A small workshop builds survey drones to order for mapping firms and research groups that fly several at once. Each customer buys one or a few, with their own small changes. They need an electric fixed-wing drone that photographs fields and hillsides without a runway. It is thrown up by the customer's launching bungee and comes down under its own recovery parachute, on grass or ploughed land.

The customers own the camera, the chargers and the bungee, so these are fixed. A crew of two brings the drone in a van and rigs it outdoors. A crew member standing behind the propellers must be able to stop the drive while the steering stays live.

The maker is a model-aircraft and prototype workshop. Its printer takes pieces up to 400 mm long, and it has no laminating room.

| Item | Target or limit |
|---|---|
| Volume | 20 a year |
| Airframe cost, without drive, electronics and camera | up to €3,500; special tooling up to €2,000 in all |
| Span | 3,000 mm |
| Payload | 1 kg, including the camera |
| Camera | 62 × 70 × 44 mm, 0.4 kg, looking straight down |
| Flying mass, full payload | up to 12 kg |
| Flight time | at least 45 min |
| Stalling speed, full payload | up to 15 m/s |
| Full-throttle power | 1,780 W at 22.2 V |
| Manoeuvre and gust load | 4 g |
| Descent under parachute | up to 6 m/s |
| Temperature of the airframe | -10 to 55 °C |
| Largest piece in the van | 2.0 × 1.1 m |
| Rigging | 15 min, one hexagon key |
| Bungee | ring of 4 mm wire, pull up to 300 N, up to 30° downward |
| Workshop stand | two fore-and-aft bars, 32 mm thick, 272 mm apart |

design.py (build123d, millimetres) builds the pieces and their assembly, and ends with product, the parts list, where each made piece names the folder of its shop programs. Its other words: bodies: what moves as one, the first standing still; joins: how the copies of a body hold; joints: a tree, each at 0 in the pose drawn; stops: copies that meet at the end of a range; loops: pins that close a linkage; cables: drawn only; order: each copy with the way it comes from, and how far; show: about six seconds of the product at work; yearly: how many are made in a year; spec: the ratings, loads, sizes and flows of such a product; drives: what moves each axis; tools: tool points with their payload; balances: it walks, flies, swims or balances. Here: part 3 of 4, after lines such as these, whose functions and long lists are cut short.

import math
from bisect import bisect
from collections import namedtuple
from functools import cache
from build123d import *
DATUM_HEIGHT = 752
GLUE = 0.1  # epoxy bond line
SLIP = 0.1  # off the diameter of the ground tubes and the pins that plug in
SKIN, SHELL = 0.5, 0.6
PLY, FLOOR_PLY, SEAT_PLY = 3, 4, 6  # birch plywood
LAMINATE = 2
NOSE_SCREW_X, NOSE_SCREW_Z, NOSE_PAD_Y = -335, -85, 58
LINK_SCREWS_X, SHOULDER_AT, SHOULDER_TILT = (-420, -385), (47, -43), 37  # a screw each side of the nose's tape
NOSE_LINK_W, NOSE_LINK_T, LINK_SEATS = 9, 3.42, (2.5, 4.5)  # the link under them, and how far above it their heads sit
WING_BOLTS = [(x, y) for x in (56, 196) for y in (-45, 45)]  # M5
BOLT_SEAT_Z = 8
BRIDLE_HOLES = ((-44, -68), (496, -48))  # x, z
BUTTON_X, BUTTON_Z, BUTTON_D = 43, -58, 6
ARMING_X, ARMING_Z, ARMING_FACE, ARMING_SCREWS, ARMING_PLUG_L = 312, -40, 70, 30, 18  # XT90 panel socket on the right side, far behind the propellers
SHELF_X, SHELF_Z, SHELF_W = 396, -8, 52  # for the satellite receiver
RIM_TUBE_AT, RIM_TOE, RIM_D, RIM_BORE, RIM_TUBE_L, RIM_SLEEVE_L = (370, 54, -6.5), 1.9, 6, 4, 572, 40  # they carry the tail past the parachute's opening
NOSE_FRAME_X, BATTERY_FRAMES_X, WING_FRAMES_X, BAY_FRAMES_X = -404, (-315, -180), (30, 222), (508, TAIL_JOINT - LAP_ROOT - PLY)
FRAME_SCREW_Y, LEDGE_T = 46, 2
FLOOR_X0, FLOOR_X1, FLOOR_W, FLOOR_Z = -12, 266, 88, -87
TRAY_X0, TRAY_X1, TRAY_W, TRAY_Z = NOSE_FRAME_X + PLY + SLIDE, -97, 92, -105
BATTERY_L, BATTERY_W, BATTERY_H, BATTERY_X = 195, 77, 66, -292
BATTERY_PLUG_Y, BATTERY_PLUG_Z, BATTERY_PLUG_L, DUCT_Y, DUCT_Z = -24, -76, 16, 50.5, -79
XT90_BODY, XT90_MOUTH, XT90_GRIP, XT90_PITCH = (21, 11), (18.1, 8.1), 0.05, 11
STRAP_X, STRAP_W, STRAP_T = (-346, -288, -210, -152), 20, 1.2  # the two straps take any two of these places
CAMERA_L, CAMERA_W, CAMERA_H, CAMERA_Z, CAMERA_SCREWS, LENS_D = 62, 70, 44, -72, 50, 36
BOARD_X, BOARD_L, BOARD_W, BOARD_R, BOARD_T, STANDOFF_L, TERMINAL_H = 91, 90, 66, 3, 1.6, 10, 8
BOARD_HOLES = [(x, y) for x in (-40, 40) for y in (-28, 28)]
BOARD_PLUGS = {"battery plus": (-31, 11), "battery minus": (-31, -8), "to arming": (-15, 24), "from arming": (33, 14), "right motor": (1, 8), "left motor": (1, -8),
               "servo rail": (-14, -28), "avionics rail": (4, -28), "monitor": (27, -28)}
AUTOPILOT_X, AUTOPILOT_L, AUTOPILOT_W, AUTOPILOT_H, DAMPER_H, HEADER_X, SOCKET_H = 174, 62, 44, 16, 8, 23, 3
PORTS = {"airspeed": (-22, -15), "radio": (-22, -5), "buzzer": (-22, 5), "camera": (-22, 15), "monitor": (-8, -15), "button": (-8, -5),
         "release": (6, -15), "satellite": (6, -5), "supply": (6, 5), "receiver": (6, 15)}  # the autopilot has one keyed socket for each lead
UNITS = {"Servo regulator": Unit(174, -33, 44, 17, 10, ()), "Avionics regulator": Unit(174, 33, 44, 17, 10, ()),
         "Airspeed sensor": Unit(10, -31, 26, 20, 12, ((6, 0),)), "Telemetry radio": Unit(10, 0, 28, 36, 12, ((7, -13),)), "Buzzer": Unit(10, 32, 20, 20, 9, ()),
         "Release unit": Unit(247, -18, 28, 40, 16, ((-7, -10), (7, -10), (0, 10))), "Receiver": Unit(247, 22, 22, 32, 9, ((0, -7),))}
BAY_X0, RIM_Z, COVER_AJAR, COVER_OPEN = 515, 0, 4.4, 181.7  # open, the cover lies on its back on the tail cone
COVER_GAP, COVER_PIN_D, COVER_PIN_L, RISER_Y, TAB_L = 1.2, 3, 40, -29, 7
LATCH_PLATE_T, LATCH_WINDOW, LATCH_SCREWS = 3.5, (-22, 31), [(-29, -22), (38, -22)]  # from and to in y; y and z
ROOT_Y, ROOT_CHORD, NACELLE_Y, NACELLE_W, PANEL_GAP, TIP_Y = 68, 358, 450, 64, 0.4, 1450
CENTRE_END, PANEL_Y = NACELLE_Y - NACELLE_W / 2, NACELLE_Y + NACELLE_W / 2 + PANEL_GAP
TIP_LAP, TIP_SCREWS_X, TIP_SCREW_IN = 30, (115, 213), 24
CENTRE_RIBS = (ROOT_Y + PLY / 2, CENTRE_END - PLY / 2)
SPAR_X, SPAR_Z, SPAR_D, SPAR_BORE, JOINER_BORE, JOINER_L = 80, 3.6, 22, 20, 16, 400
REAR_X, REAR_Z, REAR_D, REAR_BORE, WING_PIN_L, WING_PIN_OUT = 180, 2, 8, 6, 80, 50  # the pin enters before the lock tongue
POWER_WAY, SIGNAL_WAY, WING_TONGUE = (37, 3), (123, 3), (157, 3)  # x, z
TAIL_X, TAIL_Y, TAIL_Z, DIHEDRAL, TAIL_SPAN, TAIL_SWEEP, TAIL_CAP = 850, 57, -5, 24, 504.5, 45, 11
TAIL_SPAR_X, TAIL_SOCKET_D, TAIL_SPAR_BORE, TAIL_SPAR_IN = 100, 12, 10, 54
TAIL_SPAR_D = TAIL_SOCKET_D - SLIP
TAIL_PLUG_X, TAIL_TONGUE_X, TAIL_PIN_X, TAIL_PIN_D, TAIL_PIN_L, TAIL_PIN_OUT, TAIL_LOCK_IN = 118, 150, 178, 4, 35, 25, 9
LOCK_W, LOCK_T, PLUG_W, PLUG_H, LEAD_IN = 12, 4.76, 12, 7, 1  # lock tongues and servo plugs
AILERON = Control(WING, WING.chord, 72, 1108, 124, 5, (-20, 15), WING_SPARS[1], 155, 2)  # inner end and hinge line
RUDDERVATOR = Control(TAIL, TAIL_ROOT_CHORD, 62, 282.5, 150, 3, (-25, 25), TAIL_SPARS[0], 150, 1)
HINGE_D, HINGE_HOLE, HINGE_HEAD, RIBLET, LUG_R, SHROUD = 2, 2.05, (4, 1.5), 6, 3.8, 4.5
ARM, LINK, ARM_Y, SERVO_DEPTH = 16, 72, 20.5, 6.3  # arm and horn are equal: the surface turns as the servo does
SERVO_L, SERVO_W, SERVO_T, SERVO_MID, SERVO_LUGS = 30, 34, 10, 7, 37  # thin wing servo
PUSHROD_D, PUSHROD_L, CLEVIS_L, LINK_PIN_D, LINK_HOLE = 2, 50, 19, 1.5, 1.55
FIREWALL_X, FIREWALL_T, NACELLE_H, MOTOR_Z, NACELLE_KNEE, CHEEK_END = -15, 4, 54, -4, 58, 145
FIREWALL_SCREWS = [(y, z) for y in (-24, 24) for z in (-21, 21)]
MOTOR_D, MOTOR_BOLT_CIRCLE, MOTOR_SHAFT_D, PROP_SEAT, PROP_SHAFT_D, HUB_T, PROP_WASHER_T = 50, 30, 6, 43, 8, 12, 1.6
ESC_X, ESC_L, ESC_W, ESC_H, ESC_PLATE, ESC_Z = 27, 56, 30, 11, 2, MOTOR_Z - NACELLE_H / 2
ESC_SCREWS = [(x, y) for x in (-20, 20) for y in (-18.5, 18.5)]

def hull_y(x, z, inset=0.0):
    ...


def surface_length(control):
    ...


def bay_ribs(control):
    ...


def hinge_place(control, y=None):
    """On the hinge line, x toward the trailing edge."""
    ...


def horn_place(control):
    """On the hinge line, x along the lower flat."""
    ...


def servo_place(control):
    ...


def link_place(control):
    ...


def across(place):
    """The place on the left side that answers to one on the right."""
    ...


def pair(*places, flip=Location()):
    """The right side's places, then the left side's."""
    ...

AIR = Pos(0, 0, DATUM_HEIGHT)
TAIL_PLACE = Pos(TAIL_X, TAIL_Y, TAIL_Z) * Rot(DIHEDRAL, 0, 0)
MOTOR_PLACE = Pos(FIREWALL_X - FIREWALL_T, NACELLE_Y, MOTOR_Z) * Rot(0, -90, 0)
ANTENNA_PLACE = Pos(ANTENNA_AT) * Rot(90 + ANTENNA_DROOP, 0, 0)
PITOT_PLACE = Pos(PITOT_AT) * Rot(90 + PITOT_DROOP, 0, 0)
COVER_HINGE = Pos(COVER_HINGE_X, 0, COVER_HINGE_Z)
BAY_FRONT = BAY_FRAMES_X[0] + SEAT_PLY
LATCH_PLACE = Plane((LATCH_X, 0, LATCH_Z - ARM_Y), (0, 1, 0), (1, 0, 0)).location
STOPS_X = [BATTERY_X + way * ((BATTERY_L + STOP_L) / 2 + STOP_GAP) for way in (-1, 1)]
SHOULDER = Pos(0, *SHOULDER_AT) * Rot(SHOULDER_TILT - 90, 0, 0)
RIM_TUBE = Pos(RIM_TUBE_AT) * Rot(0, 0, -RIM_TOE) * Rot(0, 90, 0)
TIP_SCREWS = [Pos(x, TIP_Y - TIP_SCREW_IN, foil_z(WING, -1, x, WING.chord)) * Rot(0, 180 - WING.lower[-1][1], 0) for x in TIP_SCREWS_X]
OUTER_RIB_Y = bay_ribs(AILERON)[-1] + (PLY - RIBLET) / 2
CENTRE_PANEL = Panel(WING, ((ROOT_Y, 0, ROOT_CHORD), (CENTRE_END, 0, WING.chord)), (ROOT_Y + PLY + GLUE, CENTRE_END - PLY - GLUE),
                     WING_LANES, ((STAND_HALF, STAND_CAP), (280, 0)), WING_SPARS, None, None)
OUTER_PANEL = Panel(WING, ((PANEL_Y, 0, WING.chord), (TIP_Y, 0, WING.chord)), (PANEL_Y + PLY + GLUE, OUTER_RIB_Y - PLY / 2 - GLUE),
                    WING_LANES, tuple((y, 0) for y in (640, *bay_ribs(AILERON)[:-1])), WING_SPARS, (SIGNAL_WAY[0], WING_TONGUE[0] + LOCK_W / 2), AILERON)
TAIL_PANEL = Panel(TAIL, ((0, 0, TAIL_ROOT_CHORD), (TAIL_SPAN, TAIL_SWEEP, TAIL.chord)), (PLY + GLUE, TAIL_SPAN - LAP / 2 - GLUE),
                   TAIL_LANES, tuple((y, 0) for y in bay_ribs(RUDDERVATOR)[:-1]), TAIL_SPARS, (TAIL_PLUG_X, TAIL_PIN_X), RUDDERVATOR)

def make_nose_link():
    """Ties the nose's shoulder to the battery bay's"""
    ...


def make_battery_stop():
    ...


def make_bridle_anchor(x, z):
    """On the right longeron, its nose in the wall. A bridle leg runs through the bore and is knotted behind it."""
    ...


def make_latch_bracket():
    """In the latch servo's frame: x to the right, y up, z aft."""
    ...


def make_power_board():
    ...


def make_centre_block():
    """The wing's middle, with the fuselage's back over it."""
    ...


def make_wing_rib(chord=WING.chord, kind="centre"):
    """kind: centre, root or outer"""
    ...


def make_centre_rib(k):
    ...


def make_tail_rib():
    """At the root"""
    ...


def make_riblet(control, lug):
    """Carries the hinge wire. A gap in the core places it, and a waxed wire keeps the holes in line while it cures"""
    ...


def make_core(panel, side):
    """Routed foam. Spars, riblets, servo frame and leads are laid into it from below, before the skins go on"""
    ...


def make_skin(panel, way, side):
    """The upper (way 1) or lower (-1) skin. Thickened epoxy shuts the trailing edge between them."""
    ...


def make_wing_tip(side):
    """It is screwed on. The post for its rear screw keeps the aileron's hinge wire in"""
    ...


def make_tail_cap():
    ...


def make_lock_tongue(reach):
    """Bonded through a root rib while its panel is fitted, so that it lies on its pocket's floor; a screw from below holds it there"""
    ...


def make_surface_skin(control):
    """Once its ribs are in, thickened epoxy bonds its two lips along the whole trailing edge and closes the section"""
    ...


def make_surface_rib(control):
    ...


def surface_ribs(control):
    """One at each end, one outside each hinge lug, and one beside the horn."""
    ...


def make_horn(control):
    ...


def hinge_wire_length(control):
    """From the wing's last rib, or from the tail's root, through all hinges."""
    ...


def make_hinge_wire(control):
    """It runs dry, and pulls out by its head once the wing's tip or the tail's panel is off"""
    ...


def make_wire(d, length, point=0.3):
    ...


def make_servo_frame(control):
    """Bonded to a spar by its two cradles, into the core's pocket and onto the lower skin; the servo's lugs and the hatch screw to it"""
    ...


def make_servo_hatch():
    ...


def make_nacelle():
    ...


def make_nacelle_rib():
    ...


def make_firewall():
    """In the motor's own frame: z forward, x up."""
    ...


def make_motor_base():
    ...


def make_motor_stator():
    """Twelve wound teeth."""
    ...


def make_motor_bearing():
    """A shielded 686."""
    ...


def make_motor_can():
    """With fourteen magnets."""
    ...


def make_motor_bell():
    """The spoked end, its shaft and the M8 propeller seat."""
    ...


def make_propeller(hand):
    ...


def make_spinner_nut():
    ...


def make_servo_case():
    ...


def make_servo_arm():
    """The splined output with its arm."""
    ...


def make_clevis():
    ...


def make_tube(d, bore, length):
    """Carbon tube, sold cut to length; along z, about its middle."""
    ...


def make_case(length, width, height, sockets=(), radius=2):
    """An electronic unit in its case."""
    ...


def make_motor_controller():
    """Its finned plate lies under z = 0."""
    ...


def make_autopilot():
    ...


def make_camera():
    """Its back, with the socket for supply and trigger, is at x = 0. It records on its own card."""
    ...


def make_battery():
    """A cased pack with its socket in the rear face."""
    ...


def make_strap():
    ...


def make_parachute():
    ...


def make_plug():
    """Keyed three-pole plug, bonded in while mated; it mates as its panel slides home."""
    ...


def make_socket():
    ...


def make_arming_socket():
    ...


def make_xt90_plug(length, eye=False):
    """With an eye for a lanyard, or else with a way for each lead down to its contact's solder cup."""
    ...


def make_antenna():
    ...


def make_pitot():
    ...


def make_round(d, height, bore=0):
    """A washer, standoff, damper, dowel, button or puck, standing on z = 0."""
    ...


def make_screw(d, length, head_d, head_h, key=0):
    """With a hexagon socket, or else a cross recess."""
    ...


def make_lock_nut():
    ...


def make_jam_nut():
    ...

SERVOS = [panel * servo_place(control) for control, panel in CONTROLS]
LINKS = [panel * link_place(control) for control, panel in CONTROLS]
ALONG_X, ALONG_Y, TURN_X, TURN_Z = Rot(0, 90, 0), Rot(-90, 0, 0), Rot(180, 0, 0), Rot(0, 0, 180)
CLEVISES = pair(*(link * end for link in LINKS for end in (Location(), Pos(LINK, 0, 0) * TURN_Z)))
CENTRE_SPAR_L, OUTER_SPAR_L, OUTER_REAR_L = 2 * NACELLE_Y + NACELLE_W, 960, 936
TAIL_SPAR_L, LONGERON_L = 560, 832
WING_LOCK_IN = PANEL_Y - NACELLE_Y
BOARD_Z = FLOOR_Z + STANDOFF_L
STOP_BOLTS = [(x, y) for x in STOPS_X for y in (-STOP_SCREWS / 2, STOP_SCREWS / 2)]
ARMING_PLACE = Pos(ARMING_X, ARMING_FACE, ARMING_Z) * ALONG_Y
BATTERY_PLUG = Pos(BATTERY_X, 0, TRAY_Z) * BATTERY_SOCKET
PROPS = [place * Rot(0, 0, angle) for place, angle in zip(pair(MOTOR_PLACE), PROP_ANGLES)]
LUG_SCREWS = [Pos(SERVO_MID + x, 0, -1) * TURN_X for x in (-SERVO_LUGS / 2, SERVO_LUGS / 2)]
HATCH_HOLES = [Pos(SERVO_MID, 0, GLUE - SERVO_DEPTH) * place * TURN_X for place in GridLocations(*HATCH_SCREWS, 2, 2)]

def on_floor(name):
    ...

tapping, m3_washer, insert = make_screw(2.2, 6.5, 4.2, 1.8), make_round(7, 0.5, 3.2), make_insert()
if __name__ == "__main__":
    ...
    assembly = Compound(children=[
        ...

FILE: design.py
        *[place * make_bridle_anchor(*BRIDLE_HOLES[0]) for place in pair(Pos(BRIDLE_HOLES[0][0], 0, 0), flip=TURN_Z)],  # Front anchor
        *[place * make_bridle_anchor(*BRIDLE_HOLES[1]) for place in pair(Pos(BRIDLE_HOLES[1][0], 0, 0), flip=TURN_Z)],  # Rear anchor
        *[place * insert for place in pair(Pos(NOSE_SCREW_X, NOSE_PAD_Y - 0.1, NOSE_SCREW_Z) * ALONG_Y)],  # Nose insert
        *[place * make_screw(3, 10, 5.7, 1.65, 2) for place in pair(Pos(NOSE_SCREW_X, NOSE_PAD_Y + 4, NOSE_SCREW_Z) * ALONG_Y)],  # Nose screw
        *[place * make_nose_link() for place in pair(SHOULDER * Pos(sum(LINK_SCREWS_X) / 2, 0, 0))],  # Nose link
        *[place * make_screw(3, 8, 5.7, 1.65, 2) for place in pair(*(SHOULDER * Pos(x, 0, z) for x, z in zip(LINK_SCREWS_X, LINK_SEATS)))],  # Link screw
        *[place * insert for place in pair(Pos(NOSE_FRAME_X, FRAME_SCREW_Y, CAMERA_Z) * ALONG_X)],  # Frame insert
        *[place * make_screw(3, 8, 5.6, 2.4) for place in pair(Pos(NOSE_FRAME_X + PLY, FRAME_SCREW_Y, CAMERA_Z) * ALONG_X)],  # Frame screw
        AIR * Pos(NOSE_FRAME_X, 0, CAMERA_Z) * make_camera(),  # Camera-1
        *[place * make_screw(3, 8, 5.6, 2.4) for place in pair(Pos(NOSE_FRAME_X + PLY, CAMERA_SCREWS / 2, CAMERA_Z) * ALONG_X)],  # Camera screw
        AIR * Pos(BATTERY_X, 0, TRAY_Z) * make_battery(),  # Battery-1
        AIR * BATTERY_PLUG * make_xt90_plug(BATTERY_PLUG_L),  # Battery plug-1
        *[AIR * Pos(x, 0, TRAY_Z) * make_battery_stop() for x in STOPS_X],  # Battery stop
        *[AIR * Pos(x, y, TRAY_Z + SEAT_PLY) * make_screw(3, 16, 5.7, 1.65, 2) for x, y in STOP_BOLTS],  # Stop screw
        *[AIR * Pos(x, y, TRAY_Z - FLOOR_PLY) * TURN_X * m3_washer for x, y in STOP_BOLTS],  # Stop washer
        *[AIR * Pos(x, y, TRAY_Z - FLOOR_PLY - 0.5) * TURN_X * make_lock_nut() for x, y in STOP_BOLTS],  # Stop nut
        *[AIR * Pos(x, 0, TRAY_Z) * make_strap() for x in STRAP_X[::2]],  # Battery strap
        AIR * Pos(BOARD_X, 0, BOARD_Z) * make_power_board(),  # Power board-1
        *[AIR * Pos(BOARD_X + x, y, FLOOR_Z) * make_round(5.5, STANDOFF_L, 3) for x, y in BOARD_HOLES],  # Standoff
        *[AIR * Pos(BOARD_X + x, y, BOARD_Z + BOARD_T) * make_screw(3, 6, 5.6, 2.4) for x, y in BOARD_HOLES],  # Board screw
        *[AIR * Pos(BOARD_X + x, y, FLOOR_Z - FLOOR_PLY) * TURN_X * make_screw(3, 8, 5.6, 2.4) for x, y in BOARD_HOLES],  # Standoff screw
        AIR * Pos(AUTOPILOT_X, 0, FLOOR_Z + DAMPER_H) * make_autopilot(),  # Autopilot-1
        *[AIR * Pos(AUTOPILOT_X, 0, FLOOR_Z) * place * make_round(11, DAMPER_H) for place in GridLocations(AUTOPILOT_L - 18, AUTOPILOT_W - 16, 2, 2)],  # Damper
        on_floor("Servo regulator") * make_case(*UNITS["Servo regulator"][2:]),  # Servo regulator-1
        on_floor("Avionics regulator") * make_case(*UNITS["Avionics regulator"][2:]),  # Avionics regulator-1
        on_floor("Airspeed sensor") * make_case(*UNITS["Airspeed sensor"][2:]),  # Airspeed sensor-1
        on_floor("Telemetry radio") * make_case(*UNITS["Telemetry radio"][2:]),  # Telemetry radio-1
        on_floor("Receiver") * make_case(*UNITS["Receiver"][2:]),  # Receiver-1
        on_floor("Release unit") * make_case(*UNITS["Release unit"][2:]),  # Release unit-1
        on_floor("Buzzer") * make_round(*UNITS["Buzzer"][3:5]),  # Buzzer-1
        AIR * Pos(SHELF_X, 0, SHELF_Z) * make_round(46, 14),  # Satellite receiver-1
        AIR * ARMING_PLACE * make_arming_socket(),  # Arming socket-1
        AIR * ARMING_PLACE * Pos(0, 0, 2) * make_xt90_plug(ARMING_PLUG_L, eye=True),  # Arming plug-1
        *[AIR * ARMING_PLACE * Pos(x, 0, 2) * tapping for x in (-ARMING_SCREWS / 2, ARMING_SCREWS / 2)],  # Arming screw
        AIR * Pos(BUTTON_X, 6 - hull_y(BUTTON_X, BUTTON_Z), BUTTON_Z) * Rot(90, 0, 0) * make_round(BUTTON_D, 8),  # Safety button-1
        AIR * ANTENNA_PLACE * make_antenna(),  # Antenna-1
        AIR * PITOT_PLACE * make_pitot(),  # Pitot-1
        AIR * make_parachute(),  # Parachute-1
        AIR * COVER_HINGE * Pos(0, -COVER_PIN_L / 2, 0) * ALONG_Y * make_round(COVER_PIN_D, COVER_PIN_L),  # Cover pin-1
        AIR * LATCH_PLACE * make_latch_bracket(),  # Latch bracket-1
        AIR * LATCH_PLACE * make_servo_case(),  # Latch servo-1
        AIR * LATCH_PLACE * ALONG_X * make_servo_arm(),  # Latch arm-1
        *[AIR * LATCH_PLACE * place * tapping for place in LUG_SCREWS],  # Latch screw
        *[AIR * Pos(BAY_FRONT + 2, y, z) * ALONG_X * tapping for y, z in LATCH_SCREWS],  # Bracket screw
        AIR * make_centre_block(),  # Centre block-1
        *[AIR * Pos(x, y, BOLT_SEAT_Z + 1) * make_screw(5, 35, 8.5, 5, 4) for x, y in WING_BOLTS],  # Wing bolt
        *[AIR * Pos(x, y, BOLT_SEAT_Z) * make_round(10, 1, 5.3) for x, y in WING_BOLTS],  # Wing washer
        AIR * Pos(SPAR_X, 0, SPAR_Z) * ALONG_Y * make_tube(SPAR_D, SPAR_BORE, CENTRE_SPAR_L),  # Centre spar-1
        AIR * Pos(REAR_X, 0, REAR_Z) * ALONG_Y * make_tube(REAR_D, REAR_BORE, CENTRE_SPAR_L),  # Centre rear spar-1
        AIR * make_core(CENTRE_PANEL, 1),  # Right centre core-1
        AIR * make_skin(CENTRE_PANEL, 1, 1),  # Right centre upper skin-1
        AIR * make_skin(CENTRE_PANEL, -1, 1),  # Right centre lower skin-1
        AIR * make_core(CENTRE_PANEL, -1),  # Left centre core-1
        AIR * make_skin(CENTRE_PANEL, 1, -1),  # Left centre upper skin-1
        AIR * make_skin(CENTRE_PANEL, -1, -1),  # Left centre lower skin-1
        *[place * make_centre_rib(0) for place in pair(Pos(0, CENTRE_RIBS[0], 0))],  # Centre rib A
        *[place * make_centre_rib(1) for place in pair(Pos(0, CENTRE_RIBS[1], 0))],  # Centre rib B
        *[place * make_nacelle() for place in pair(Pos(0, NACELLE_Y, 0))],  # Nacelle
        *[place * make_nacelle_rib() for place in pair(*(Pos(0, NACELLE_Y + side * (NACELLE_W - LAMINATE) / 2, 0) for side in (-1, 1)))],  # Nacelle rib
        *[place * make_motor_controller() for place in pair(Pos(ESC_X, NACELLE_Y, ESC_Z))],  # Motor controller
        *[place * tapping for place in pair(*(Pos(ESC_X + x, NACELLE_Y + y, ESC_Z - ESC_PLATE) * TURN_X for x, y in ESC_SCREWS))],  # Controller screw
        *[place * make_firewall() for place in pair(MOTOR_PLACE)],  # Firewall
        *[place * insert for place in pair(*(MOTOR_PLACE * Pos(z, y, -FIREWALL_T) for y, z in FIREWALL_SCREWS))],  # Firewall insert
        *[place * make_screw(3, 10, 5.5, 3, 2.5) for place in pair(*(MOTOR_PLACE * Pos(z, y, 0) for y, z in FIREWALL_SCREWS))],  # Firewall screw
        *[place * make_screw(4, 10, 7, 4, 3) for place in pair(*(MOTOR_PLACE * hole * Pos(0, 0, -FIREWALL_T) * TURN_X for hole in PolarLocations(MOTOR_BOLT_CIRCLE / 2, 4, 45)))],  # Motor screw
        *[place * make_motor_base() for place in pair(MOTOR_PLACE)],  # Motor base
        *[place * make_motor_stator() for place in pair(MOTOR_PLACE)],  # Motor stator
        *[place * make_motor_bearing() for place in pair(MOTOR_PLACE * Pos(0, 0, 3), MOTOR_PLACE * Pos(0, 0, 21))],  # Motor bearing
        *[place * make_motor_can() for place in PROPS],  # Motor can
        *[place * make_motor_bell() for place in PROPS],  # Motor bell
        PROPS[0] * Pos(0, 0, PROP_SEAT) * make_propeller(-1),  # Right propeller-1
        PROPS[1] * Pos(0, 0, PROP_SEAT) * make_propeller(1),  # Left propeller-1
        *[place * Pos(0, 0, PROP_SEAT + HUB_T) * make_round(16, PROP_WASHER_T, 8.4) for place in PROPS],  # Propeller washer
        *[place * Pos(0, 0, PROP_SEAT + HUB_T + PROP_WASHER_T) * make_spinner_nut() for place in PROPS],  # Spinner nut
        AIR * make_core(OUTER_PANEL, 1),  # Right outer core-1
        AIR * make_skin(OUTER_PANEL, 1, 1),  # Right outer upper skin-1
        AIR * make_skin(OUTER_PANEL, -1, 1),  # Right outer lower skin-1
        AIR * make_core(OUTER_PANEL, -1),  # Left outer core-1
        AIR * make_skin(OUTER_PANEL, 1, -1),  # Left outer upper skin-1
        AIR * make_skin(OUTER_PANEL, -1, -1),  # Left outer lower skin-1
        AIR * make_wing_tip(1),  # Right wing tip-1
        AIR * make_wing_tip(-1),  # Left wing tip-1
        *[place * tapping for place in pair(*TIP_SCREWS)],  # Tip screw
        *[place * make_wing_rib(kind="root") for place in pair(Pos(0, PANEL_Y + PLY / 2, 0))],  # Joint rib
        *[place * make_wing_rib(kind="outer") for place in pair(Pos(0, OUTER_RIB_Y, 0))],  # Outer rib
        *[place * make_riblet(AILERON, False) for place in pair(Pos(0, bay_ribs(AILERON)[0], 0))],  # Bay rib
        *[place * make_riblet(AILERON, True) for place in pair(*(Pos(0, y, 0) for y in bay_ribs(AILERON)[1:-1]))],  # Hinge rib
        *[place * make_tube(SPAR_D, SPAR_BORE, OUTER_SPAR_L) for place in pair(Pos(SPAR_X, PANEL_Y + OUTER_SPAR_L / 2, SPAR_Z) * ALONG_Y)],  # Outer spar
        *[place * make_tube(REAR_D, REAR_BORE, OUTER_REAR_L) for place in pair(Pos(REAR_X, PANEL_Y + OUTER_REAR_L / 2, REAR_Z) * ALONG_Y)],  # Outer rear spar
        *[place * make_tube(SPAR_BORE - SLIP, JOINER_BORE, JOINER_L) for place in pair(Pos(SPAR_X, PANEL_Y, SPAR_Z) * ALONG_Y)],  # Wing joiner
        *[place * make_wire(REAR_BORE - SLIP, WING_PIN_L, LEAD_IN) for place in pair(Pos(REAR_X, PANEL_Y - WING_PIN_OUT + WING_PIN_L / 2, REAR_Z) * ALONG_Y)],  # Wing pin
        *[place * make_lock_tongue(WING_LOCK_IN) for place in pair(Pos(WING_TONGUE[0], PANEL_Y, WING_TONGUE[1]), flip=TURN_X)],  # Wing tongue

        AIR * TAIL_PLACE * make_core(TAIL_PANEL, 1),  # Right tail core-1
        AIR * TAIL_PLACE * make_skin(TAIL_PANEL, 1, 1),  # Right tail upper skin-1
        AIR * TAIL_PLACE * make_skin(TAIL_PANEL, -1, 1),  # Right tail lower skin-1
        AIR * across(TAIL_PLACE) * make_core(TAIL_PANEL, -1),  # Left tail core-1
        AIR * across(TAIL_PLACE) * make_skin(TAIL_PANEL, 1, -1),  # Left tail upper skin-1
        AIR * across(TAIL_PLACE) * make_skin(TAIL_PANEL, -1, -1),  # Left tail lower skin-1
        *[place * make_tail_cap() for place in pair(TAIL_PLACE * Pos(TAIL_SWEEP, TAIL_SPAN, 0), flip=TURN_X)],  # Tail cap
        *[place * make_tail_rib() for place in pair(TAIL_PLACE * Pos(0, PLY / 2, 0))],  # Tail rib A
        *[place * make_riblet(RUDDERVATOR, False) for place in pair(TAIL_PLACE * Pos(0, bay_ribs(RUDDERVATOR)[0], 0))],  # Tail rib B
        *[place * make_riblet(RUDDERVATOR, True) for place in pair(*(TAIL_PLACE * Pos(0, y, 0) for y in bay_ribs(RUDDERVATOR)[1:-1]))],  # Tail rib C
        *[place * make_tube(TAIL_SPAR_D, TAIL_SPAR_BORE, TAIL_SPAR_L) for place in pair(TAIL_PLACE * Pos(TAIL_SPAR_X, TAIL_SPAR_L / 2 - TAIL_SPAR_IN, 0) * ALONG_Y)],  # Tail spar
        *[place * make_round(TAIL_PIN_D, TAIL_PIN_L) for place in pair(TAIL_PLACE * Pos(TAIL_PIN_X, -TAIL_PIN_OUT, 0) * ALONG_Y)],  # Tail pin
        *[place * make_lock_tongue(TAIL_LOCK_IN) for place in pair(TAIL_PLACE * Pos(TAIL_TONGUE_X, 0, 0), flip=TURN_X)],  # Tail tongue
        *[place * make_screw(3, 10, 5.7, 1.65, 2) for place in pair(Pos(WING_TONGUE[0], NACELLE_Y, WING_TONGUE[1] - 6.5) * TURN_X, TAIL_PLACE * Pos(TAIL_TONGUE_X, -TAIL_LOCK_IN, -6.5) * TURN_X)],  # Lock screw
        *[place * make_plug() for place in pair(Pos(SIGNAL_WAY[0], PANEL_Y, SIGNAL_WAY[1]), TAIL_PLACE * Pos(TAIL_PLUG_X, 0, 0), flip=TURN_X)],  # Panel plug
        *[place * make_socket() for place in pair(Pos(SIGNAL_WAY[0], PANEL_Y - PANEL_GAP, SIGNAL_WAY[1]), TAIL_PLACE * Pos(TAIL_PLUG_X, -PANEL_GAP, 0), flip=TURN_X)],  # Panel socket
        *[place * make_surface_skin(AILERON) for place in pair(hinge_place(AILERON))],  # Aileron
        *[place * make_surface_rib(AILERON) for place in pair(*(hinge_place(AILERON) * Pos(0, y, 0) for y in surface_ribs(AILERON)))],  # Aileron rib
        *[place * make_horn(AILERON) for place in pair(horn_place(AILERON))],  # Aileron horn
        *[place * make_hinge_wire(AILERON) for place in pair(hinge_place(AILERON, OUTER_RIB_Y + PLY / 2 + HINGE_HEAD[1]) * Rot(90, 0, 0))],  # Aileron hinge wire
        *[place * make_surface_skin(RUDDERVATOR) for place in pair(TAIL_PLACE * hinge_place(RUDDERVATOR))],  # Ruddervator
        *[place * make_surface_rib(RUDDERVATOR) for place in pair(*(TAIL_PLACE * hinge_place(RUDDERVATOR) * Pos(0, y, 0) for y in surface_ribs(RUDDERVATOR)))],  # Ruddervator rib
        *[place * make_horn(RUDDERVATOR) for place in pair(TAIL_PLACE * horn_place(RUDDERVATOR))],  # Ruddervator horn
        *[place * make_hinge_wire(RUDDERVATOR) for place in pair(TAIL_PLACE * hinge_place(RUDDERVATOR, -HINGE_HEAD[1]) * ALONG_Y)],  # Ruddervator hinge wire
        *[place * make_servo_frame(AILERON) for place in pair(SERVOS[0])],  # Servo frame
        *[place * make_servo_frame(RUDDERVATOR) for place in pair(SERVOS[1])],  # Tail servo frame
        *[place * make_servo_case() for place in pair(*SERVOS, flip=TURN_X)],  # Servo
        *[place * make_servo_arm() for place in pair(*SERVOS, flip=TURN_Z)],  # Servo arm
        *[place * tapping for place in pair(*(servo * screw for servo in SERVOS for screw in LUG_SCREWS))],  # Servo screw
        *[place * make_servo_hatch() for place in pair(*(servo * Pos(SERVO_MID, 0, GLUE + SKIN / 2 - SERVO_DEPTH) for servo in SERVOS), flip=TURN_X)],  # Servo hatch
        *[place * tapping for place in pair(*(servo * screw for servo in SERVOS for screw in HATCH_HOLES))],  # Hatch screw
        *[place * make_wire(PUSHROD_D, PUSHROD_L) for place in pair(*(link * Pos(LINK / 2, 0, 0) * ALONG_X for link in LINKS))],  # Pushrod
        *[place * make_clevis() for place in CLEVISES],  # Clevis
        *[place * Pos(CLEVIS_L, 0, 0) * ALONG_X * make_jam_nut() for place in CLEVISES],  # Jam nut
        *[place * make_round(LINK_PIN_D, 5) for place in pair(*(link * Pos(x, -2.5, 0) * ALONG_Y for link in LINKS for x in (0, LINK)))],  # Clevis pin
    ])


# ---------------------------------------------------------------- the product

GREY, CARBON, BLACK, YELLOW, PLYWOOD = "#a6a9b0 paint", "#33353a paint", "#17181b plastic", "#b3a23c plastic", "birch"
SIDES = (("right", 1), ("left", -1))
MOTOR = "outrunner motor 50 x 36, 380 rpm/V, 22.2 V 40 A, 6 mm shaft"
SERVO = "thin wing servo 30 x 34 x 10, metal gears, 6 V 1.5 A, 0.6 N m working, 0.9 N m peak"


def made(name, material, finish, **more):
    return {name: {"folder": name.lower().replace(" ", "_"), "material": material, "finish": finish, **more}}


def bought(name, what, finish=None, material=None, grams=None, **more):
    return {name: {"bought": what, **({"finish": finish, "material": material, "grams": grams} if grams else {}), **more}}


def carbon(name, d, bore, length, ground=False):
    what = f"carbon fibre tube {d:g} x {bore} x {length:g}" + ", ground outside to 0.02" * ground
    return bought(name, what, BLACK, "carbon fibre", round(math.pi / 4 * (d * d - bore * bore) * length * 1.55e-3))


def thread(d, pitch, start, end, male=False):
    return {"male": male, "d": d, "pitch": pitch, "from": list(start), "to": list(end)}


def copies(name, count, block=0):
    """The names of a run of copies; block 1 is the next run of as many."""
    return [f"{name}-{block * count + k + 1}" for k in range(count)]


def world(place, point=(0, 0, 0)):
    return list((place * Pos(point)).position)


def heading(place, way):
    return list((place * Pos(way)).position - place.position)


def put(names, way=None, travel=None, **more):
    return {"put": [names] if isinstance(names, str) else names, **({"from": list(way), "travel": travel} if way else {}), **more}


def each(names, way, travel):
    return [put(name, way, travel) for name in names]


def group(name, steps, way, travel):
    return [{"group": name, "steps": steps}, put("@" + name, way, travel)]


def glued(to, *names):
    return [[name, to, "glue"] for name in names]


def cable(d, finish, points, side=1):
    """A smooth curve through the points."""
    points = [Vector(x, side * y, z + DATUM_HEIGHT) for x, y, z in points]
    legs = [(b - a).normalized() for a, b in zip(points, points[1:])]
    ways = [legs[0], *((a + b).normalized() for a, b in zip(legs, legs[1:])), legs[-1]]
    return {"d": d, "finish": finish, "through": [["airframe", list(point), list(way)] for point, way in zip(points, ways)]}


def lead(d, finish, corners, side=1):
    """Straight from corner to corner, and round each at a radius of three diameters."""
    corners = [Vector(x, side * y, z + DATUM_HEIGHT) for x, y, z in corners]
    legs = [(b - a).normalized() for a, b in zip(corners, corners[1:])]
    through = [(corners[0], legs[0])]
    for corner, before, after in zip(corners[1:], legs, legs[1:]):
        reach = max(3 * d * math.tan(math.radians(before.get_angle(after)) / 2), 1)
        through += [(corner - before * reach, before), (corner + after * reach, after)]
    return {"d": d, "finish": finish, "through": [["airframe", list(point), list(way)] for point, way in [*through, (corners[-1], legs[-1])]]}


def abreast(points, pitch, cores, side=1, kind=lead):
    """Cores, each a diameter and a finish, side by side along one way."""
    points, ways = [Vector(point) for point in points], [Vector(0, 1, 0)]
    for before, after in zip([points[0], *points], [*points[1:], points[-1]]):
        level = (after - before).cross(Vector(0, 0, 1))
        ways.append(level.normalized() * math.copysign(1, level.dot(ways[-1])) if level.length > 1 else ways[-1])
    return [kind(d, finish, [point + way * (k - (len(cores) - 1) / 2) * pitch for point, way in zip(points, ways[1:])], side) for k, (d, finish) in enumerate(cores)]


def servo_lead(points, side=1, kind=lead):
    return abreast(points, CORE_D, [(CORE_D, finish) for finish in (LEAD, RED, "orange plastic")], side, kind)


def pad(name, dx=0.0, z=BOARD_Z + BOARD_T):
    x, y = BOARD_PLUGS[name]
    return BOARD_X + x + dx, y, z


def terminal(name):
    return pad(name, 0, BOARD_Z + BOARD_T + TERMINAL_H)


def into(dx, y, z):
    """A lead's last two corners, from the height z down into a socket of the autopilot."""
    return [(AUTOPILOT_X + dx, y, z), (AUTOPILOT_X + dx, y, FLOOR_Z + DAMPER_H + AUTOPILOT_H + 1)]


def slack(y):
    """A lead from the wing runs on past the servo header and back into it, so that the wing can be lifted to unplug it."""
    return [(212, y, -36.5), (262, y, -36.5), (262, y, -49), *into(HEADER_X, y, -49)]


def out_of(name, z, k=0):
    """A lead's first two corners, up out of a unit's socket to the height z."""
    unit = UNITS[name]
    dx, dy = unit.sockets[k] if unit.sockets else (0, 0)
    return [(unit.x + dx, unit.y + dy, FLOOR_Z + unit.height + bool(unit.sockets)), (unit.x + dx, unit.y + dy, z)]


def in_tail(x, y, z):
    return tuple((TAIL_PLACE * Pos(x, y, z)).position)


UP, DOWN, FORE, AFT = (0, 0, 1), (0, 0, -1), (-1, 0, 0), (1, 0, 0)
bodies, joints, loops, drives, joins, cables = {"airframe": []}, [], [], [], [], []


def control_steps(control, name, n, k, panel):
    """Hangs control surface n on side k, and links it to its servo."""
    label, station, count = f"{SIDES[k][0]} {name.lower()}", 2 * k + n, len(surface_ribs(control))
    hinge, servo, link = (pair(panel * place(control))[k] for place in (hinge_place, servo_place, link_place))
    out, down = (heading(servo, way) for way in ((0, SIDES[k][1], 0), DOWN))
    surface, horn, wire, own_ribs = f"{name}-{k + 1}", f"{name} horn-{k + 1}", f"{name} hinge wire-{k + 1}", copies(f"{name} rib", count, k)
    case, arm, pushrod = (f"{piece}-{station + 1}" for piece in ("Servo", "Servo arm", "Pushrod"))
    (clevises, nuts, pins), axis = (copies(piece, 2, station) for piece in ("Clevis", "Jam nut", "Clevis pin")), heading(hinge, (0, 1, 0))
    bodies.update({label: [surface, horn, *own_ribs], f"{label} servo": [arm], f"{label} rod": [pushrod, *clevises, *nuts, *pins]})
    joints.extend([
        {"name": label, "type": "hinge", "on": "airframe", "moves": label, "at": world(hinge), "axis": axis, "range": list(control.travel)},
        {"name": f"{label} servo", "type": "hinge", "on": "airframe", "moves": f"{label} servo", "at": world(servo), "axis": axis},
        {"name": f"{label} rod", "type": "hinge", "on": f"{label} servo", "moves": f"{label} rod", "at": world(link), "axis": axis}])
    loops.append({"between": [f"{label} rod", label], "at": world(link, (LINK, 0, 0)), "axis": axis})
    drives.append({"joint": label, "by": [case, arm], "rated": 0.6, "peak": 0.9, "speed": 400})
    joins.extend(glued(surface, horn, *own_ribs))
    joins.extend([pin, clevis, "press"] for pin, clevis in zip(pins, clevises))
    return [
        *group(label, [put(surface), *each(own_ribs, out, surface_length(control)), put(horn, down, 12)], heading(hinge, AFT), 30),
        put(wire, out if control is AILERON else [-way for way in out], hinge_wire_length(control) + 5),
        put([case, arm], down, 20), put(copies("Servo screw", 2, station), down, 20),
        put(f"Servo hatch-{station + 1}", down, 20), put(copies("Hatch screw", 4, station), down, 12),
        *group(f"{label} link", [put(pushrod), *(put(ends[i], heading(link, way), 12) for ends in (nuts, clevises) for i, way in enumerate((FORE, AFT)))], down, 12),
        put(pins, out, 8)]


def panel_pieces(k, name):
    return [f"{SIDES[k][0].title()} {name} {piece}-1" for piece in ("core", "lower skin", "upper skin")]


def skin_steps(place, core, lower, upper, *ribs):
    """The open core, with all that lies in it, is spread with epoxy; the skins are laid on and pressed down in a vacuum bag."""
    joins.extend(glued(core, lower, upper, *ribs) + glued(lower, *ribs) + glued(upper, *ribs))
    return [put(lower, heading(place, DOWN), 30), put(upper, heading(place, (-1, 0, 0.33)), 120)]


def wing_steps(k):
    """One centre panel with its nacelle and motor."""
    (name, side), n = SIDES[k], k + 1
    out, inward, nacelle, (core, *skins) = (0, side, 0), (0, -side, 0), f"Nacelle-{n}", panel_pieces(k, "centre")
    ribs, cheeks, inserts = [f"Centre rib {letter}-{n}" for letter in "AB"], copies("Nacelle rib", 2, k), copies("Firewall insert", 4, k)
    motor = [f"Motor base-{n}", f"Motor stator-{n}", *copies("Motor bearing", 2, k), f"Motor can-{n}", f"Motor bell-{n}"]
    bodies[f"{name} propeller"] = [*motor[-2:], f"{name.title()} propeller-1", f"Propeller washer-{n}", f"Spinner nut-{n}"]
    joints.append({"name": f"{name} propeller", "type": "hinge", "on": "airframe", "moves": f"{name} propeller", "at": world(PROPS[k]), "axis": list(FORE)})
    drives.append({"joint": f"{name} propeller", "by": [motor[0], motor[-1]], "rated": 0.75, "peak": 1.0, "speed": 42000})
    joins.extend(glued("Centre spar-1", core, *ribs, nacelle, *cheeks) + glued("Centre rear spar-1", core, *ribs, nacelle) + glued("Centre block-1", ribs[0]))
    # the knurled inserts are set hot
    joins.extend(glued(nacelle, ribs[1], *cheeks, f"Panel socket-{2 * k + 1}") + [[insert, nacelle, "press"] for insert in inserts])
    return [
        put(ribs[0], out, 420), put(core, UP, 40), put(ribs[1], out, 70), *skin_steps(Location(), core, *skins, *ribs),
        *group(f"{name} nacelle", [put(nacelle), put(cheeks[0], inward, 5), put(cheeks[1], out, 5), put(f"Panel socket-{2 * k + 1}", out, 12), put(inserts, FORE, 8)], out, 70),
        *group(f"{name} motor", [put(motor), put(f"Firewall-{n}", AFT, 10), put(copies("Motor screw", 4, k), AFT, 14)], FORE, 10),
        put(copies("Firewall screw", 4, k), FORE, 14), put(f"Motor controller-{n}", DOWN, 20), put(copies("Controller screw", 4, k), DOWN, 12)]


def outer_steps(k):
    """One outer wing panel: spars, riblets and servo frame into the core, a rib on each end, the skins, aileron and tip."""
    (name, side), n = SIDES[k], k + 1
    out, inward, tip, (core, *skins) = (0, side, 0), (0, -side, 0), f"{name.title()} wing tip-1", panel_pieces(k, "outer")
    root, end, spar, rear, tongue, plug = f"Joint rib-{n}", f"Outer rib-{n}", f"Outer spar-{n}", f"Outer rear spar-{n}", f"Wing tongue-{n}", f"Panel plug-{2 * k + 1}"
    riblets, frame, down = [f"Bay rib-{n}", *copies("Hinge rib", 4, k)], f"Servo frame-{n}", heading(pair(SERVOS[0])[k], DOWN)
    joins.extend(glued(spar, core, root, end, f"Wing joiner-{n}") + glued(rear, core, root, end, *riblets, frame, f"Wing pin-{n}") + glued(root, tongue, plug) + glued(frame, core, skins[0]))
    return [
        *group(f"{name} outer panel", [
            put(core), put(spar, DOWN, 35), *group(f"{name} rear spar", [put(rear), *each(riblets, out, 640)], DOWN, 35), put(frame, down, 20),
            *group(f"{name} wing root", [put(root), put(tongue, out, 60), put(plug, inward, 12)], inward, 15), put(end, out, 30),
            *skin_steps(Location(), core, *skins, root, end, *riblets), put([f"Wing joiner-{n}", f"Wing pin-{n}"], inward, 210),
            *control_steps(AILERON, "Aileron", 0, k, Location()), put(tip, out, TIP_LAP + 5), put(copies("Tip screw", 2, k), down, 12)], out, 210),
        put(f"Lock screw-{2 * k + 1}", DOWN, 25)]


def tail_steps(k):
    """One tail panel."""
    (name, side), n, place = SIDES[k], k + 1, pair(TAIL_PLACE)[k]
    out, inward, down = (heading(place, way) for way in ((0, side, 0), (0, -side, 0), DOWN))
    spar, cap, tongue, plug, (core, *skins) = f"Tail spar-{n}", f"Tail cap-{n}", f"Tail tongue-{n}", f"Panel plug-{2 * k + 2}", panel_pieces(k, "tail")
    root, riblets, frame = f"Tail rib A-{n}", [f"Tail rib B-{n}", *copies("Tail rib C", 2, k)], f"Tail servo frame-{n}"
    joins.extend(glued(spar, core, root, frame, cap) + glued(cap, *skins) + glued(frame, core, skins[0]) + glued(root, tongue, plug, f"Tail pin-{n}") + glued("Tail cone-1", f"Panel socket-{2 * k + 2}"))
    return [
        put(f"Panel socket-{2 * k + 2}", out, 14),
        *group(f"{name} tail panel", [
            put(core), put([spar, *riblets], down, 25), put(frame, heading(pair(SERVOS[1])[k], DOWN), 20),
            *group(f"{name} tail root", [put(root), put(tongue, out, 25), put([plug, f"Tail pin-{n}"], inward, 12)], inward, 60),
            *skin_steps(place, core, *skins, root, *riblets), put(cap, out, 12), *control_steps(RUDDERVATOR, "Ruddervator", 1, k, TAIL_PLACE)], out, 60),
        put(f"Lock screw-{2 * k + 2}", down, 15)]


def by_window(name):
    """Down through a window of the deck; the regulators then slide out to the sides."""
    return put(f"{name}-1", path=[[0, -UNITS[name].y, 0], [0, 0, 110]]) if "regulator" in name else put(f"{name}-1", UP, 110)


def anchors(name):
    return [put(f"{name}-{k + 1}", (0, -side, 0), 10) for k, (_, side) in enumerate(SIDES)]


def link_screws(n):
    return [put(f"Link screw-{2 * k + n + 1}", heading(place, UP), 12) for k, place in enumerate(pair(SHOULDER))]


frames = [*copies("Wing frame", 2), "Latch frame-1"]
# The fuselage is bonded first. Board, units, latch and battery go in afterwards, and come out again the same way.
order = [put("Stand-1"), *group("aircraft", [
    put("Wing bay-1"),
    *group("cradle", [put("Avionics floor-1"), put("Wing frame-1", FORE, 60), put("Wing frame-2", AFT, 60), put(copies("Standoff", 4), UP, 5), put(copies("Standoff screw", 4), DOWN, 12),
                      *group("seat", [put("Wing seat-1"), put(copies("Hardpoint", 4), DOWN, 10)], UP, 10)], FORE, 370), *anchors("Front anchor"),
    *group("front", [put("Battery bay-1"), put("Pitot-1", heading(PITOT_PLACE, UP), 10)], FORE, 20),
    put("Mid section-1", (1, 0, 0.02), 20),
    *group("rear", [put("Parachute bay-1"), put("Bay frame-1", (-1, 0, -0.03), 370), put("Bay floor-1", FORE, 370), put("Latch frame-1", FORE, 90), *anchors("Rear anchor")], (1, 0, 0.02), 20),
    put(copies("Longeron", 2), FORE, 930),
    *group("tail", [put("Tail cone-1"), *group("socket", [
        put("Tail socket-1"), put("Front tail frame-1", FORE, 5), put("Rear tail frame-1", AFT, 5), put(copies("Socket washer", 2), FORE, 5), put(copies("Socket bolt", 2), FORE, 35),
        put(copies("Socket washer", 2, 1), AFT, 10), put(copies("Socket nut", 2), AFT, 10)], (-1, 0, -0.08), 180)], (1, 0, 0.04), 20),
    *(put(f"Rim tube-{k + 1}", heading(place, DOWN), RIM_TUBE_L + 10) for k, place in enumerate(pair(RIM_TUBE))),
    put("Belly skid-1", DOWN, 10), put("Launch hook-1", DOWN, 50), put("Hook pin-1", path=[[0, 14, 0], [0, 0, 110]]), put("Antenna-1", heading(ANTENNA_PLACE, UP), 10), put("Safety button-1", (0, -1, 0), 12),
    *(by_window(name) for name in UNITS), put("Power board-1", UP, 110), put(copies("Board screw", 4), UP, 10), put(copies("Damper", 4), UP, 110), put("Autopilot-1", UP, 110),
    put("Satellite receiver-1", path=[[-70, 0, 0], [0, 0, 40]]),
    *group("latch", [put("Latch bracket-1"), put(["Latch servo-1", "Latch arm-1"], FORE, 12), put(copies("Latch screw", 2), FORE, 12)], AFT, 30), put(copies("Bracket screw", 2), AFT, 12),
    put("Arming socket-1", (0, 1, 0), 20), put(copies("Arming screw", 2), (0, 1, 0), 10),
    put("Parachute-1", UP, 110), put("Parachute cover-1", UP, 40), put("Cover pin-1", (0, 1, 0), 60),
    *group("centre wing", [put("Centre block-1"), put(["Centre spar-1", "Centre rear spar-1"], (0, 1, 0), 560), *wing_steps(0), *wing_steps(1)], UP, 45),
    put(copies("Wing washer", 4), UP, 20), put(copies("Wing bolt", 4), UP, 50),
    *outer_steps(0), *outer_steps(1), *tail_steps(0), *tail_steps(1),
    *group("battery", [
        put("Battery tray-1"), put(copies("Battery stop", 2), UP, 10), put(copies("Stop screw", 4), UP, 20), put(copies("Stop washer", 4), DOWN, 10), put(copies("Stop nut", 4), DOWN, 10),
        put("Battery-1", UP, 20), put(copies("Battery strap", 2), in_place="threaded"), put("Battery plug-1", AFT, 15)], FORE, 320),
    *group("nose", [
        put("Nose-1"), put("Nose insert-1", (0, 1, 0), 8), put("Nose insert-2", (0, -1, 0), 8), put(copies("Frame insert", 2), AFT, 8), put("Nose cap-1", (-1, 0, -0.05), 20),
        put(copies("Nose link", 2), AFT, 50), *link_screws(0),
        *group("camera", [put("Nose frame-1"), put("Camera-1", FORE, 10), put(copies("Camera screw", 2), AFT, 12)], AFT, 150), put(copies("Frame screw", 2), AFT, 12)], FORE, 85),
    put("Nose screw-1", (0, 1, 0), 14), put("Nose screw-2", (0, -1, 0), 14), *link_screws(1), put(["Nose tape-1", "Bay tape-1", "Aft tape-1"], in_place="wound"),
    put(["Right propeller-1", "Left propeller-1"], FORE, 35), put(copies("Propeller washer", 2), FORE, 20), put(copies("Spinner nut", 2), FORE, 20),
    put("Arming plug-1", (0, 1, 0), 14)], UP, 160),
    put(copies("Stand strap", 2), in_place="threaded")]

# The screws of motors, firewalls and standoffs are fitted with thread locker; those that are undone in the field run dry
joins += [
    *glued("Nose-1", "Nose cap-1"), *glued("Battery bay-1", "Wing bay-1", "Pitot-1"),
    *glued("Wing bay-1", "Mid section-1", *frames[:2], "Wing seat-1", "Belly skid-1", "Antenna-1", "Safety button-1", *copies("Front anchor", 2)),
    *glued("Launch hook-1", "Wing bay-1", "Belly skid-1", frames[0], "Avionics floor-1"), *glued("Hook pin-1", "Launch hook-1", "Avionics floor-1"),
    *glued("Parachute bay-1", "Mid section-1", "Tail cone-1", "Latch frame-1", "Bay frame-1", "Bay floor-1", *copies("Rear anchor", 2)),
    *glued("Tail cone-1", "Front tail frame-1", "Rear tail frame-1", "Cover pin-1"), *glued("Tail socket-1", "Front tail frame-1", "Rear tail frame-1"),
    *(join for n in (1, 2) for join in glued(f"Longeron-{n}", "Battery bay-1", *frames, f"Front anchor-{n}", f"Rear anchor-{n}")),
    *(join for n in (1, 2) for join in glued(f"Rim tube-{n}", "Mid section-1", "Latch frame-1", "Parachute bay-1", "Front tail frame-1")),
    *glued("Bay floor-1", "Latch frame-1", "Bay frame-1"), *glued("Wing seat-1", *frames[:2], *copies("Hardpoint", 4)), *glued("Avionics floor-1", *frames[:2]),
    *glued("Centre block-1", "Centre spar-1", "Centre rear spar-1"),
    # the tapes, the dampers and the foam tape under the small units are self-adhesive, and peel off
    *glued("Nose tape-1", "Nose-1", "Battery bay-1"), *glued("Bay tape-1", "Battery bay-1", "Wing bay-1"), *glued("Aft tape-1", "Mid section-1", "Parachute bay-1"),
    *glued("Avionics floor-1", *(f"{name}-1" for name in UNITS), *copies("Damper", 4)), *glued("Autopilot-1", *copies("Damper", 4)), *glued("Mid section-1", "Satellite receiver-1"),
    # the straps close by hook and loop
    *([strap, held, "tie"] for strap in copies("Battery strap", 2) for held in ("Battery-1", "Battery tray-1")),
    # the knurled inserts are set hot, and the two plugs hold by their sprung contacts and pull out by hand
    *([insert, "Nose-1", "press"] for insert in copies("Nose insert", 2) + copies("Frame insert", 2)), ["Arming plug-1", "Arming socket-1", "press"], ["Battery plug-1", "Battery-1", "press"],
    ["Parachute-1", "Bay floor-1", "rests"],
    # the whole aircraft lies on the stand, by these two skins
    ["Right centre lower skin-1", "Stand-1", "rests"], ["Left centre lower skin-1", "Stand-1", "rests"],
    # and a strap on each side ties it down
    *([f"Stand strap-{k + 1}", held, "tie"] for k, (name, _) in enumerate(SIDES) for held in ("Stand-1", f"{name.title()} centre upper skin-1"))]

# The latch arm swings into the cover's eye. Released, the pilot chute's spring lifts the cover, the airstream lays it back on the tail cone, and the pilot chute draws the canopy out
bodies.update({"parachute cover": ["Parachute cover-1"], "parachute latch": ["Latch arm-1"]})
joints += [
    {"name": "parachute cover", "type": "hinge", "on": "airframe", "moves": "parachute cover", "at": world(AIR * COVER_HINGE), "axis": [0, 1, 0], "range": [-COVER_AJAR, COVER_OPEN - COVER_AJAR], "holds_by": "load"},
    {"name": "parachute latch", "type": "hinge", "on": "airframe", "moves": "parachute latch", "at": world(AIR * LATCH_PLACE), "axis": [0, 0, 1], "range": [0, 90], "after": {"parachute cover": -COVER_AJAR}}]
drives.append({"joint": "parachute latch", "by": ["Latch servo-1", "Latch arm-1"], "rated": 0.6, "peak": 0.9, "speed": 400})

# Rails, all:
#   battery 22.2 V, 16 Ah, 83 A at full throttle, with its own 100 A fuse: an XT90 plug, and an 8 AWG pair whose ring lugs bolt to M5 terminals on the power board
#   motor rail 22.2 V, 2 x 40 A: through the arming plug (the stop: pulled by its lanyard, it cuts both motors and leaves the servos alive), then for each motor
#     a 50 A fuse, an XT60 plug and a 12 AWG pair to its 60 A controller. The arming socket's leads are soldered on the bench, and their ring lugs pass its hole in the wall
#   servo rail 6 V, 8 A: from its regulator, on a 5 A fuse of its own, to the autopilot's servo header
#   avionics rail 5 V, 3 A: from its regulator, on a 2 A fuse of its own, to the autopilot, the camera and the release unit's charger (0.4 A; nothing flows back from the cell)
#   release rail 6 V, 2 A: from the release unit's own cell to the latch servo, and to nothing else. The unit opens the latch on the autopilot's order,
#     or when the autopilot falls silent in flight; its lead from the autopilot is optically isolated
# Each motor: three phases with 4 mm bullet plugs from its controller, which takes a throttle lead from the servo header and brakes electrically; no encoder.
# Each of the four flight servos: a three-core 22 AWG lead from the servo header, with a plug at its panel's root.
# Satellite receiver, airspeed sensor, radio, receiver, buzzer and safety button: one multi-core lead each, on which the autopilot feeds them (0.7 A in all).
# The camera's trigger and the battery monitor have a lead each to the autopilot, and the antenna a coaxial one to the radio.
# The leads to the wing, the nose and the battery have slack to reach their plugs. The plugs and lugs on the leads' ends aren't drawn
RED, DARK, LEAD, CORD = "red silicone", "black silicone", "#7a4a2a plastic", "#d8d29a fabric"
CORE_D = 1.3
(POWER_X, WAY_Z), SIGNAL_X, ESC_TOP = POWER_WAY, SIGNAL_WAY[0], ESC_Z + ESC_H
for way, colour, name in ((1, RED, "battery plus"), (-1, DARK, "battery minus")):
    x, y, z = (BATTERY_PLUG * Pos(-way * XT90_PITCH / 2, 0, 0)).position
    end = terminal(name)
    cables.append(lead(6, colour, [(x, y, z), (-72, y, z), (-72, 36, z + 8), (-160, 36, z + 20), (-160, -34, z + 30), (-100, -34, z + 30), (-30, end[1], end[2]), end]))
for name, way, corners in (("to arming", -1, [(240, 37, -56), (150, 39, -65), (98, 39, -67)]), ("from arming", 1, [(240, 29, -56), (156, 31, -65)])):
    x = ARMING_X + way * XT90_PITCH / 2
    cables.append(lead(6, RED, [(x, ARMING_FACE - 16, ARMING_Z), (x, 30 - 4 * way, ARMING_Z), *corners, terminal(name)]))
x, y, z = (ARMING_PLACE * Pos(0, 0, ARMING_PLUG_L - 3)).position
cables.append(cable(3, "red fabric", [(x, y, z + 6), (x, y, z - 6), (x, y, z - 14), (x + 4, y + 2, z - 45), (x + 6, y + 13, z - 62), (x + 4, y + 24, z - 45), (x, y + 18, z + 4), (x, y + 9, z + 16), (x, y, z + 9), (x, y, z + 6)]))
for name, side in SIDES:
    for way, colour in ((1, RED), (-1, DARK)):
        (x, y, z), o = pad("right motor", 3.6 * way), 2.5 * way
        cables.append(lead(4, colour, [(x, y, z), (x, y, -33 + o), (130 + o, 6, -33 + o), (130 + o, 32, -33 + o), (100, 32 - o, -33 + o), (55 + o, 20 - o, -33 + o), (55 + o, 20 - o, WAY_Z),
                                       (POWER_X + o, 42 - o, WAY_Z), (POWER_X + o, NACELLE_Y - 9, WAY_Z), (POWER_X + o, NACELLE_Y - 9, ESC_TOP)], side))
    for dy in (-4, 0, 4):
        y, plug_y, bottom = NACELLE_Y + dy, NACELLE_Y + 6 + 1.4 * dy, MOTOR_Z - 18.5
        cables.append(lead(3, DARK, [(48, plug_y, ESC_TOP), (48, plug_y, 12), (-5, plug_y, 12), (-5, y, bottom), (FIREWALL_X - FIREWALL_T, y, bottom)], side))
        cables.append(cable(5.5, DARK, [(8, plug_y, 12), (35, plug_y, 12)], side))
    cables.append(lead(2, LEAD, [(POWER_X - 8, NACELLE_Y - 12, ESC_TOP), (POWER_X - 8, NACELLE_Y - 12, WAY_Z - 4.5), (POWER_X, NACELLE_Y - 24, WAY_Z - 4.5), (POWER_X, 36, WAY_Z - 4.5),
                                 (46, 5, WAY_Z - 4.5), (46, 5, -25), (150, 5, -25), *slack(5)], side))
    servo_x, servo_y, servo_z = (SERVOS[0] * Pos(SERVO_MID, -SERVO_W / 2, 3.5)).position
    cables.extend(servo_lead([(servo_x, servo_y, servo_z), (servo_x, servo_y - 7, servo_z), (SIGNAL_X, servo_y - 7, servo_z), (SIGNAL_X, servo_y - 24, servo_z), (SIGNAL_X, PANEL_Y + 16, WAY_Z - 1), (SIGNAL_X, PANEL_Y + 8, WAY_Z)], side))
    cables.extend(servo_lead([(SIGNAL_X, PANEL_Y - PANEL_GAP - 10, WAY_Z), (SIGNAL_X, 24, WAY_Z), (SIGNAL_X + 10, 10, WAY_Z - 3), (SIGNAL_X + 20, 10, -25), *slack(10)], side))
    servo_x, servo_y, servo_z = (servo_place(RUDDERVATOR) * Pos(SERVO_MID, -SERVO_W / 2, 3.5)).position
    cables.extend(servo_lead([in_tail(*p) for p in ((servo_x, servo_y, servo_z), (servo_x, servo_y - 5, servo_z), (TAIL_PLUG_X, servo_y - 13, 1), (TAIL_PLUG_X, servo_y - 30, 0), (TAIL_PLUG_X, 8, 0))], side))
    cables.extend(servo_lead([in_tail(TAIL_PLUG_X, -PANEL_GAP - 10, 0), in_tail(TAIL_PLUG_X, -28, 0), (980, 14, -28), (978, 5, -45), (935, 5, -45), (800, 4, -63), (775, 4, -63), (520, 4, -70), (420, 8, -68), (280, 15, -56),
                              *into(HEADER_X, 15, -53)], side))
CAMERA_WAY = [(NOSE_FRAME_X + 1, 0, CAMERA_Z), *((NOSE_FRAME_X + 9, y, z) for y, z in ((0, CAMERA_Z), (0, -48), (30, -48), (30, -62), (14, -62), (14, -88), (46, -88))),
              (-365, 46, DUCT_Z), (-330, 47, DUCT_Z), (-320, DUCT_Y, DUCT_Z), (-170, DUCT_Y, DUCT_Z), (-60, 49, -82), (-30, 49, -81), (0, 47, -72), (26, 37, -64)]
latch_x, latch_y, latch_z = (LATCH_PLACE * Pos(SERVO_MID, -SERVO_W / 2, 0)).position
pitot_x, pitot_y, pitot_z = (PITOT_PLACE * Pos(0, 0, -3)).position
antenna_x, antenna_y, antenna_z = (ANTENNA_PLACE * Pos(0, 0, -4)).position
airspeed, radio, servo_supply, avionics = (UNITS[name] for name in ("Airspeed sensor", "Telemetry radio", "Servo regulator", "Avionics regulator"))
cables += [
    *servo_lead([(latch_x, latch_y, latch_z), (latch_x, latch_y, latch_z - 12), (440, 24, -52), (400, -22, -56), (350, 10, -54), *out_of("Release unit", -56, 1)[::-1]]),
    lead(2, LEAD, [*out_of("Release unit", -54), (215, -24, -44), *into(*PORTS["release"], -42)]),
    *abreast([(avionics.x + avionics.length / 2, avionics.y + 5, FLOOR_Z + 5), (229, avionics.y + 5, FLOOR_Z + 5), (229, 12, -61), *out_of("Release unit", -61, 2)[::-1]], CORE_D, [(CORE_D, RED), (CORE_D, DARK)]),
    lead(3, DARK, [(SHELF_X + 23, 0, SHELF_Z + 7), (SHELF_X + 34, 0, SHELF_Z + 7), (SHELF_X + 34, 0, SHELF_Z - 20), (270, -1, -43), (200, -1, -43), *into(*PORTS["satellite"], -43)]),
    lead(2, DARK, [*CAMERA_WAY, (60, 24, -50), *into(*PORTS["camera"], -48)]),
    *abreast([*CAMERA_WAY, (60, 39, -81), (avionics.x - avionics.length / 2, avionics.y + 5, FLOOR_Z + 5)], 3.4, [(CORE_D, RED), (CORE_D, DARK)]),
    *abreast([(pitot_x, pitot_y, pitot_z), (pitot_x, pitot_y + 3, pitot_z + 10), (-240, -DUCT_Y, DUCT_Z - 7), (-170, -DUCT_Y, DUCT_Z - 7), (-64, -49, -82), (-40, -47, -81), (-16, airspeed.y, -81),
              (airspeed.x - airspeed.length / 2, airspeed.y, -81)], 3, [(3, "clear silicone")] * 2),
    lead(2, DARK, [(antenna_x, antenna_y, antenna_z), (antenna_x, antenna_y + 7, antenna_z + 5), (-40, -30, -77), (-16, -12, -81), (radio.x - radio.length / 2, -12, -81)]),
    lead(2, LEAD, [(BUTTON_X, 6 - hull_y(BUTTON_X, BUTTON_Z), BUTTON_Z), (BUTTON_X, -59.5, BUTTON_Z), (BUTTON_X + 8, -55, -46), (80, -36, -42), (140, -14, -42), *into(*PORTS["button"], -42)]),
    lead(2, LEAD, [*out_of("Airspeed sensor", -50), (60, -21, -48), *into(*PORTS["airspeed"], -48)]),
    lead(2, LEAD, [*out_of("Telemetry radio", -50), (110, -17, -48), *into(*PORTS["radio"], -48)]),
    lead(2, LEAD, [*out_of("Buzzer", -50), (60, 20, -48), (110, 17, -48), *into(*PORTS["buzzer"], -48)]),
    lead(2, LEAD, [*out_of("Receiver", -58), (232, 21, -48), (205, 21, -43), *into(*PORTS["receiver"], -43)]),
    lead(2, LEAD, [pad("monitor"), pad("monitor", 0, -45), (150, -20, -45), *into(*PORTS["monitor"], -45)])]
for unit, rail, corners, outlet in ((servo_supply, "servo rail", [(90, -38, -52), (136, -38, -82)], (HEADER_X, 0)), (avionics, "avionics rail", [(139, -24, -55), (139, 31, -82)], PORTS["supply"])):
    front, rear, z = unit.x - unit.length / 2, unit.x + unit.length / 2, FLOOR_Z + 5
    for way, colour in ((1, RED), (-1, DARK)):
        cables.append(lead(2, colour, [pad(rail, 2.5 * way), pad(rail, 2.5 * way, -52 + way), *((x + way, y + way, up + way) for x, y, up in corners), (front, corners[-1][1] + way, z + way)]))
    cables.extend(abreast([(rear, unit.y, z), (rear + 16, unit.y, z), (rear + 16, 0.8 * unit.y, -60), (rear + 20, outlet[1], -45), *into(*outlet, -45)], 2, [(2, RED), (2, DARK)]))


def on_flank(x, z):
    return x, hull_y(x, z, -3), z


# The parachute's riser, and its four doubled bridle legs, which are knotted behind their anchors. The rear legs are the longer ones:
# taut, the four meet just ahead of the balance point, so the aircraft hangs a little nose up and comes down on its skid
KNOT, FRONT_KNOT, REAR_KNOT, REAR_LOOP = (110, 0, 27), (-108, 74, -67), (497, 69, -50), 35
(front_x, front_z), (rear_x, rear_z) = BRIDLE_HOLES
for dy in (0, 7):
    cables.append(cable(5, "#c98f5a fabric", [(BAY_X0 + 14, RISER_Y + 1.5 - dy / 2.5, 27), (BAY_X0 - 10, RISER_Y + 2.5 - dy / 2.5, 25), (450, -6 - dy, 25), (372, -22 - dy, 23.5), (302, -26 - dy, 22.5), (240, -12 - dy, 23), (165, -dy / 2, 27), KNOT]))
cables.append(cable(12, "#dcae62 fabric", [(143, -4, 27), (165, 4, 30), (193, -2, 27), (225, -10, 26)]))
cables.append(cable(10, CORD, [(KNOT[0] - 7, 0, KNOT[2]), (KNOT[0] + 7, 0, KNOT[2])]))
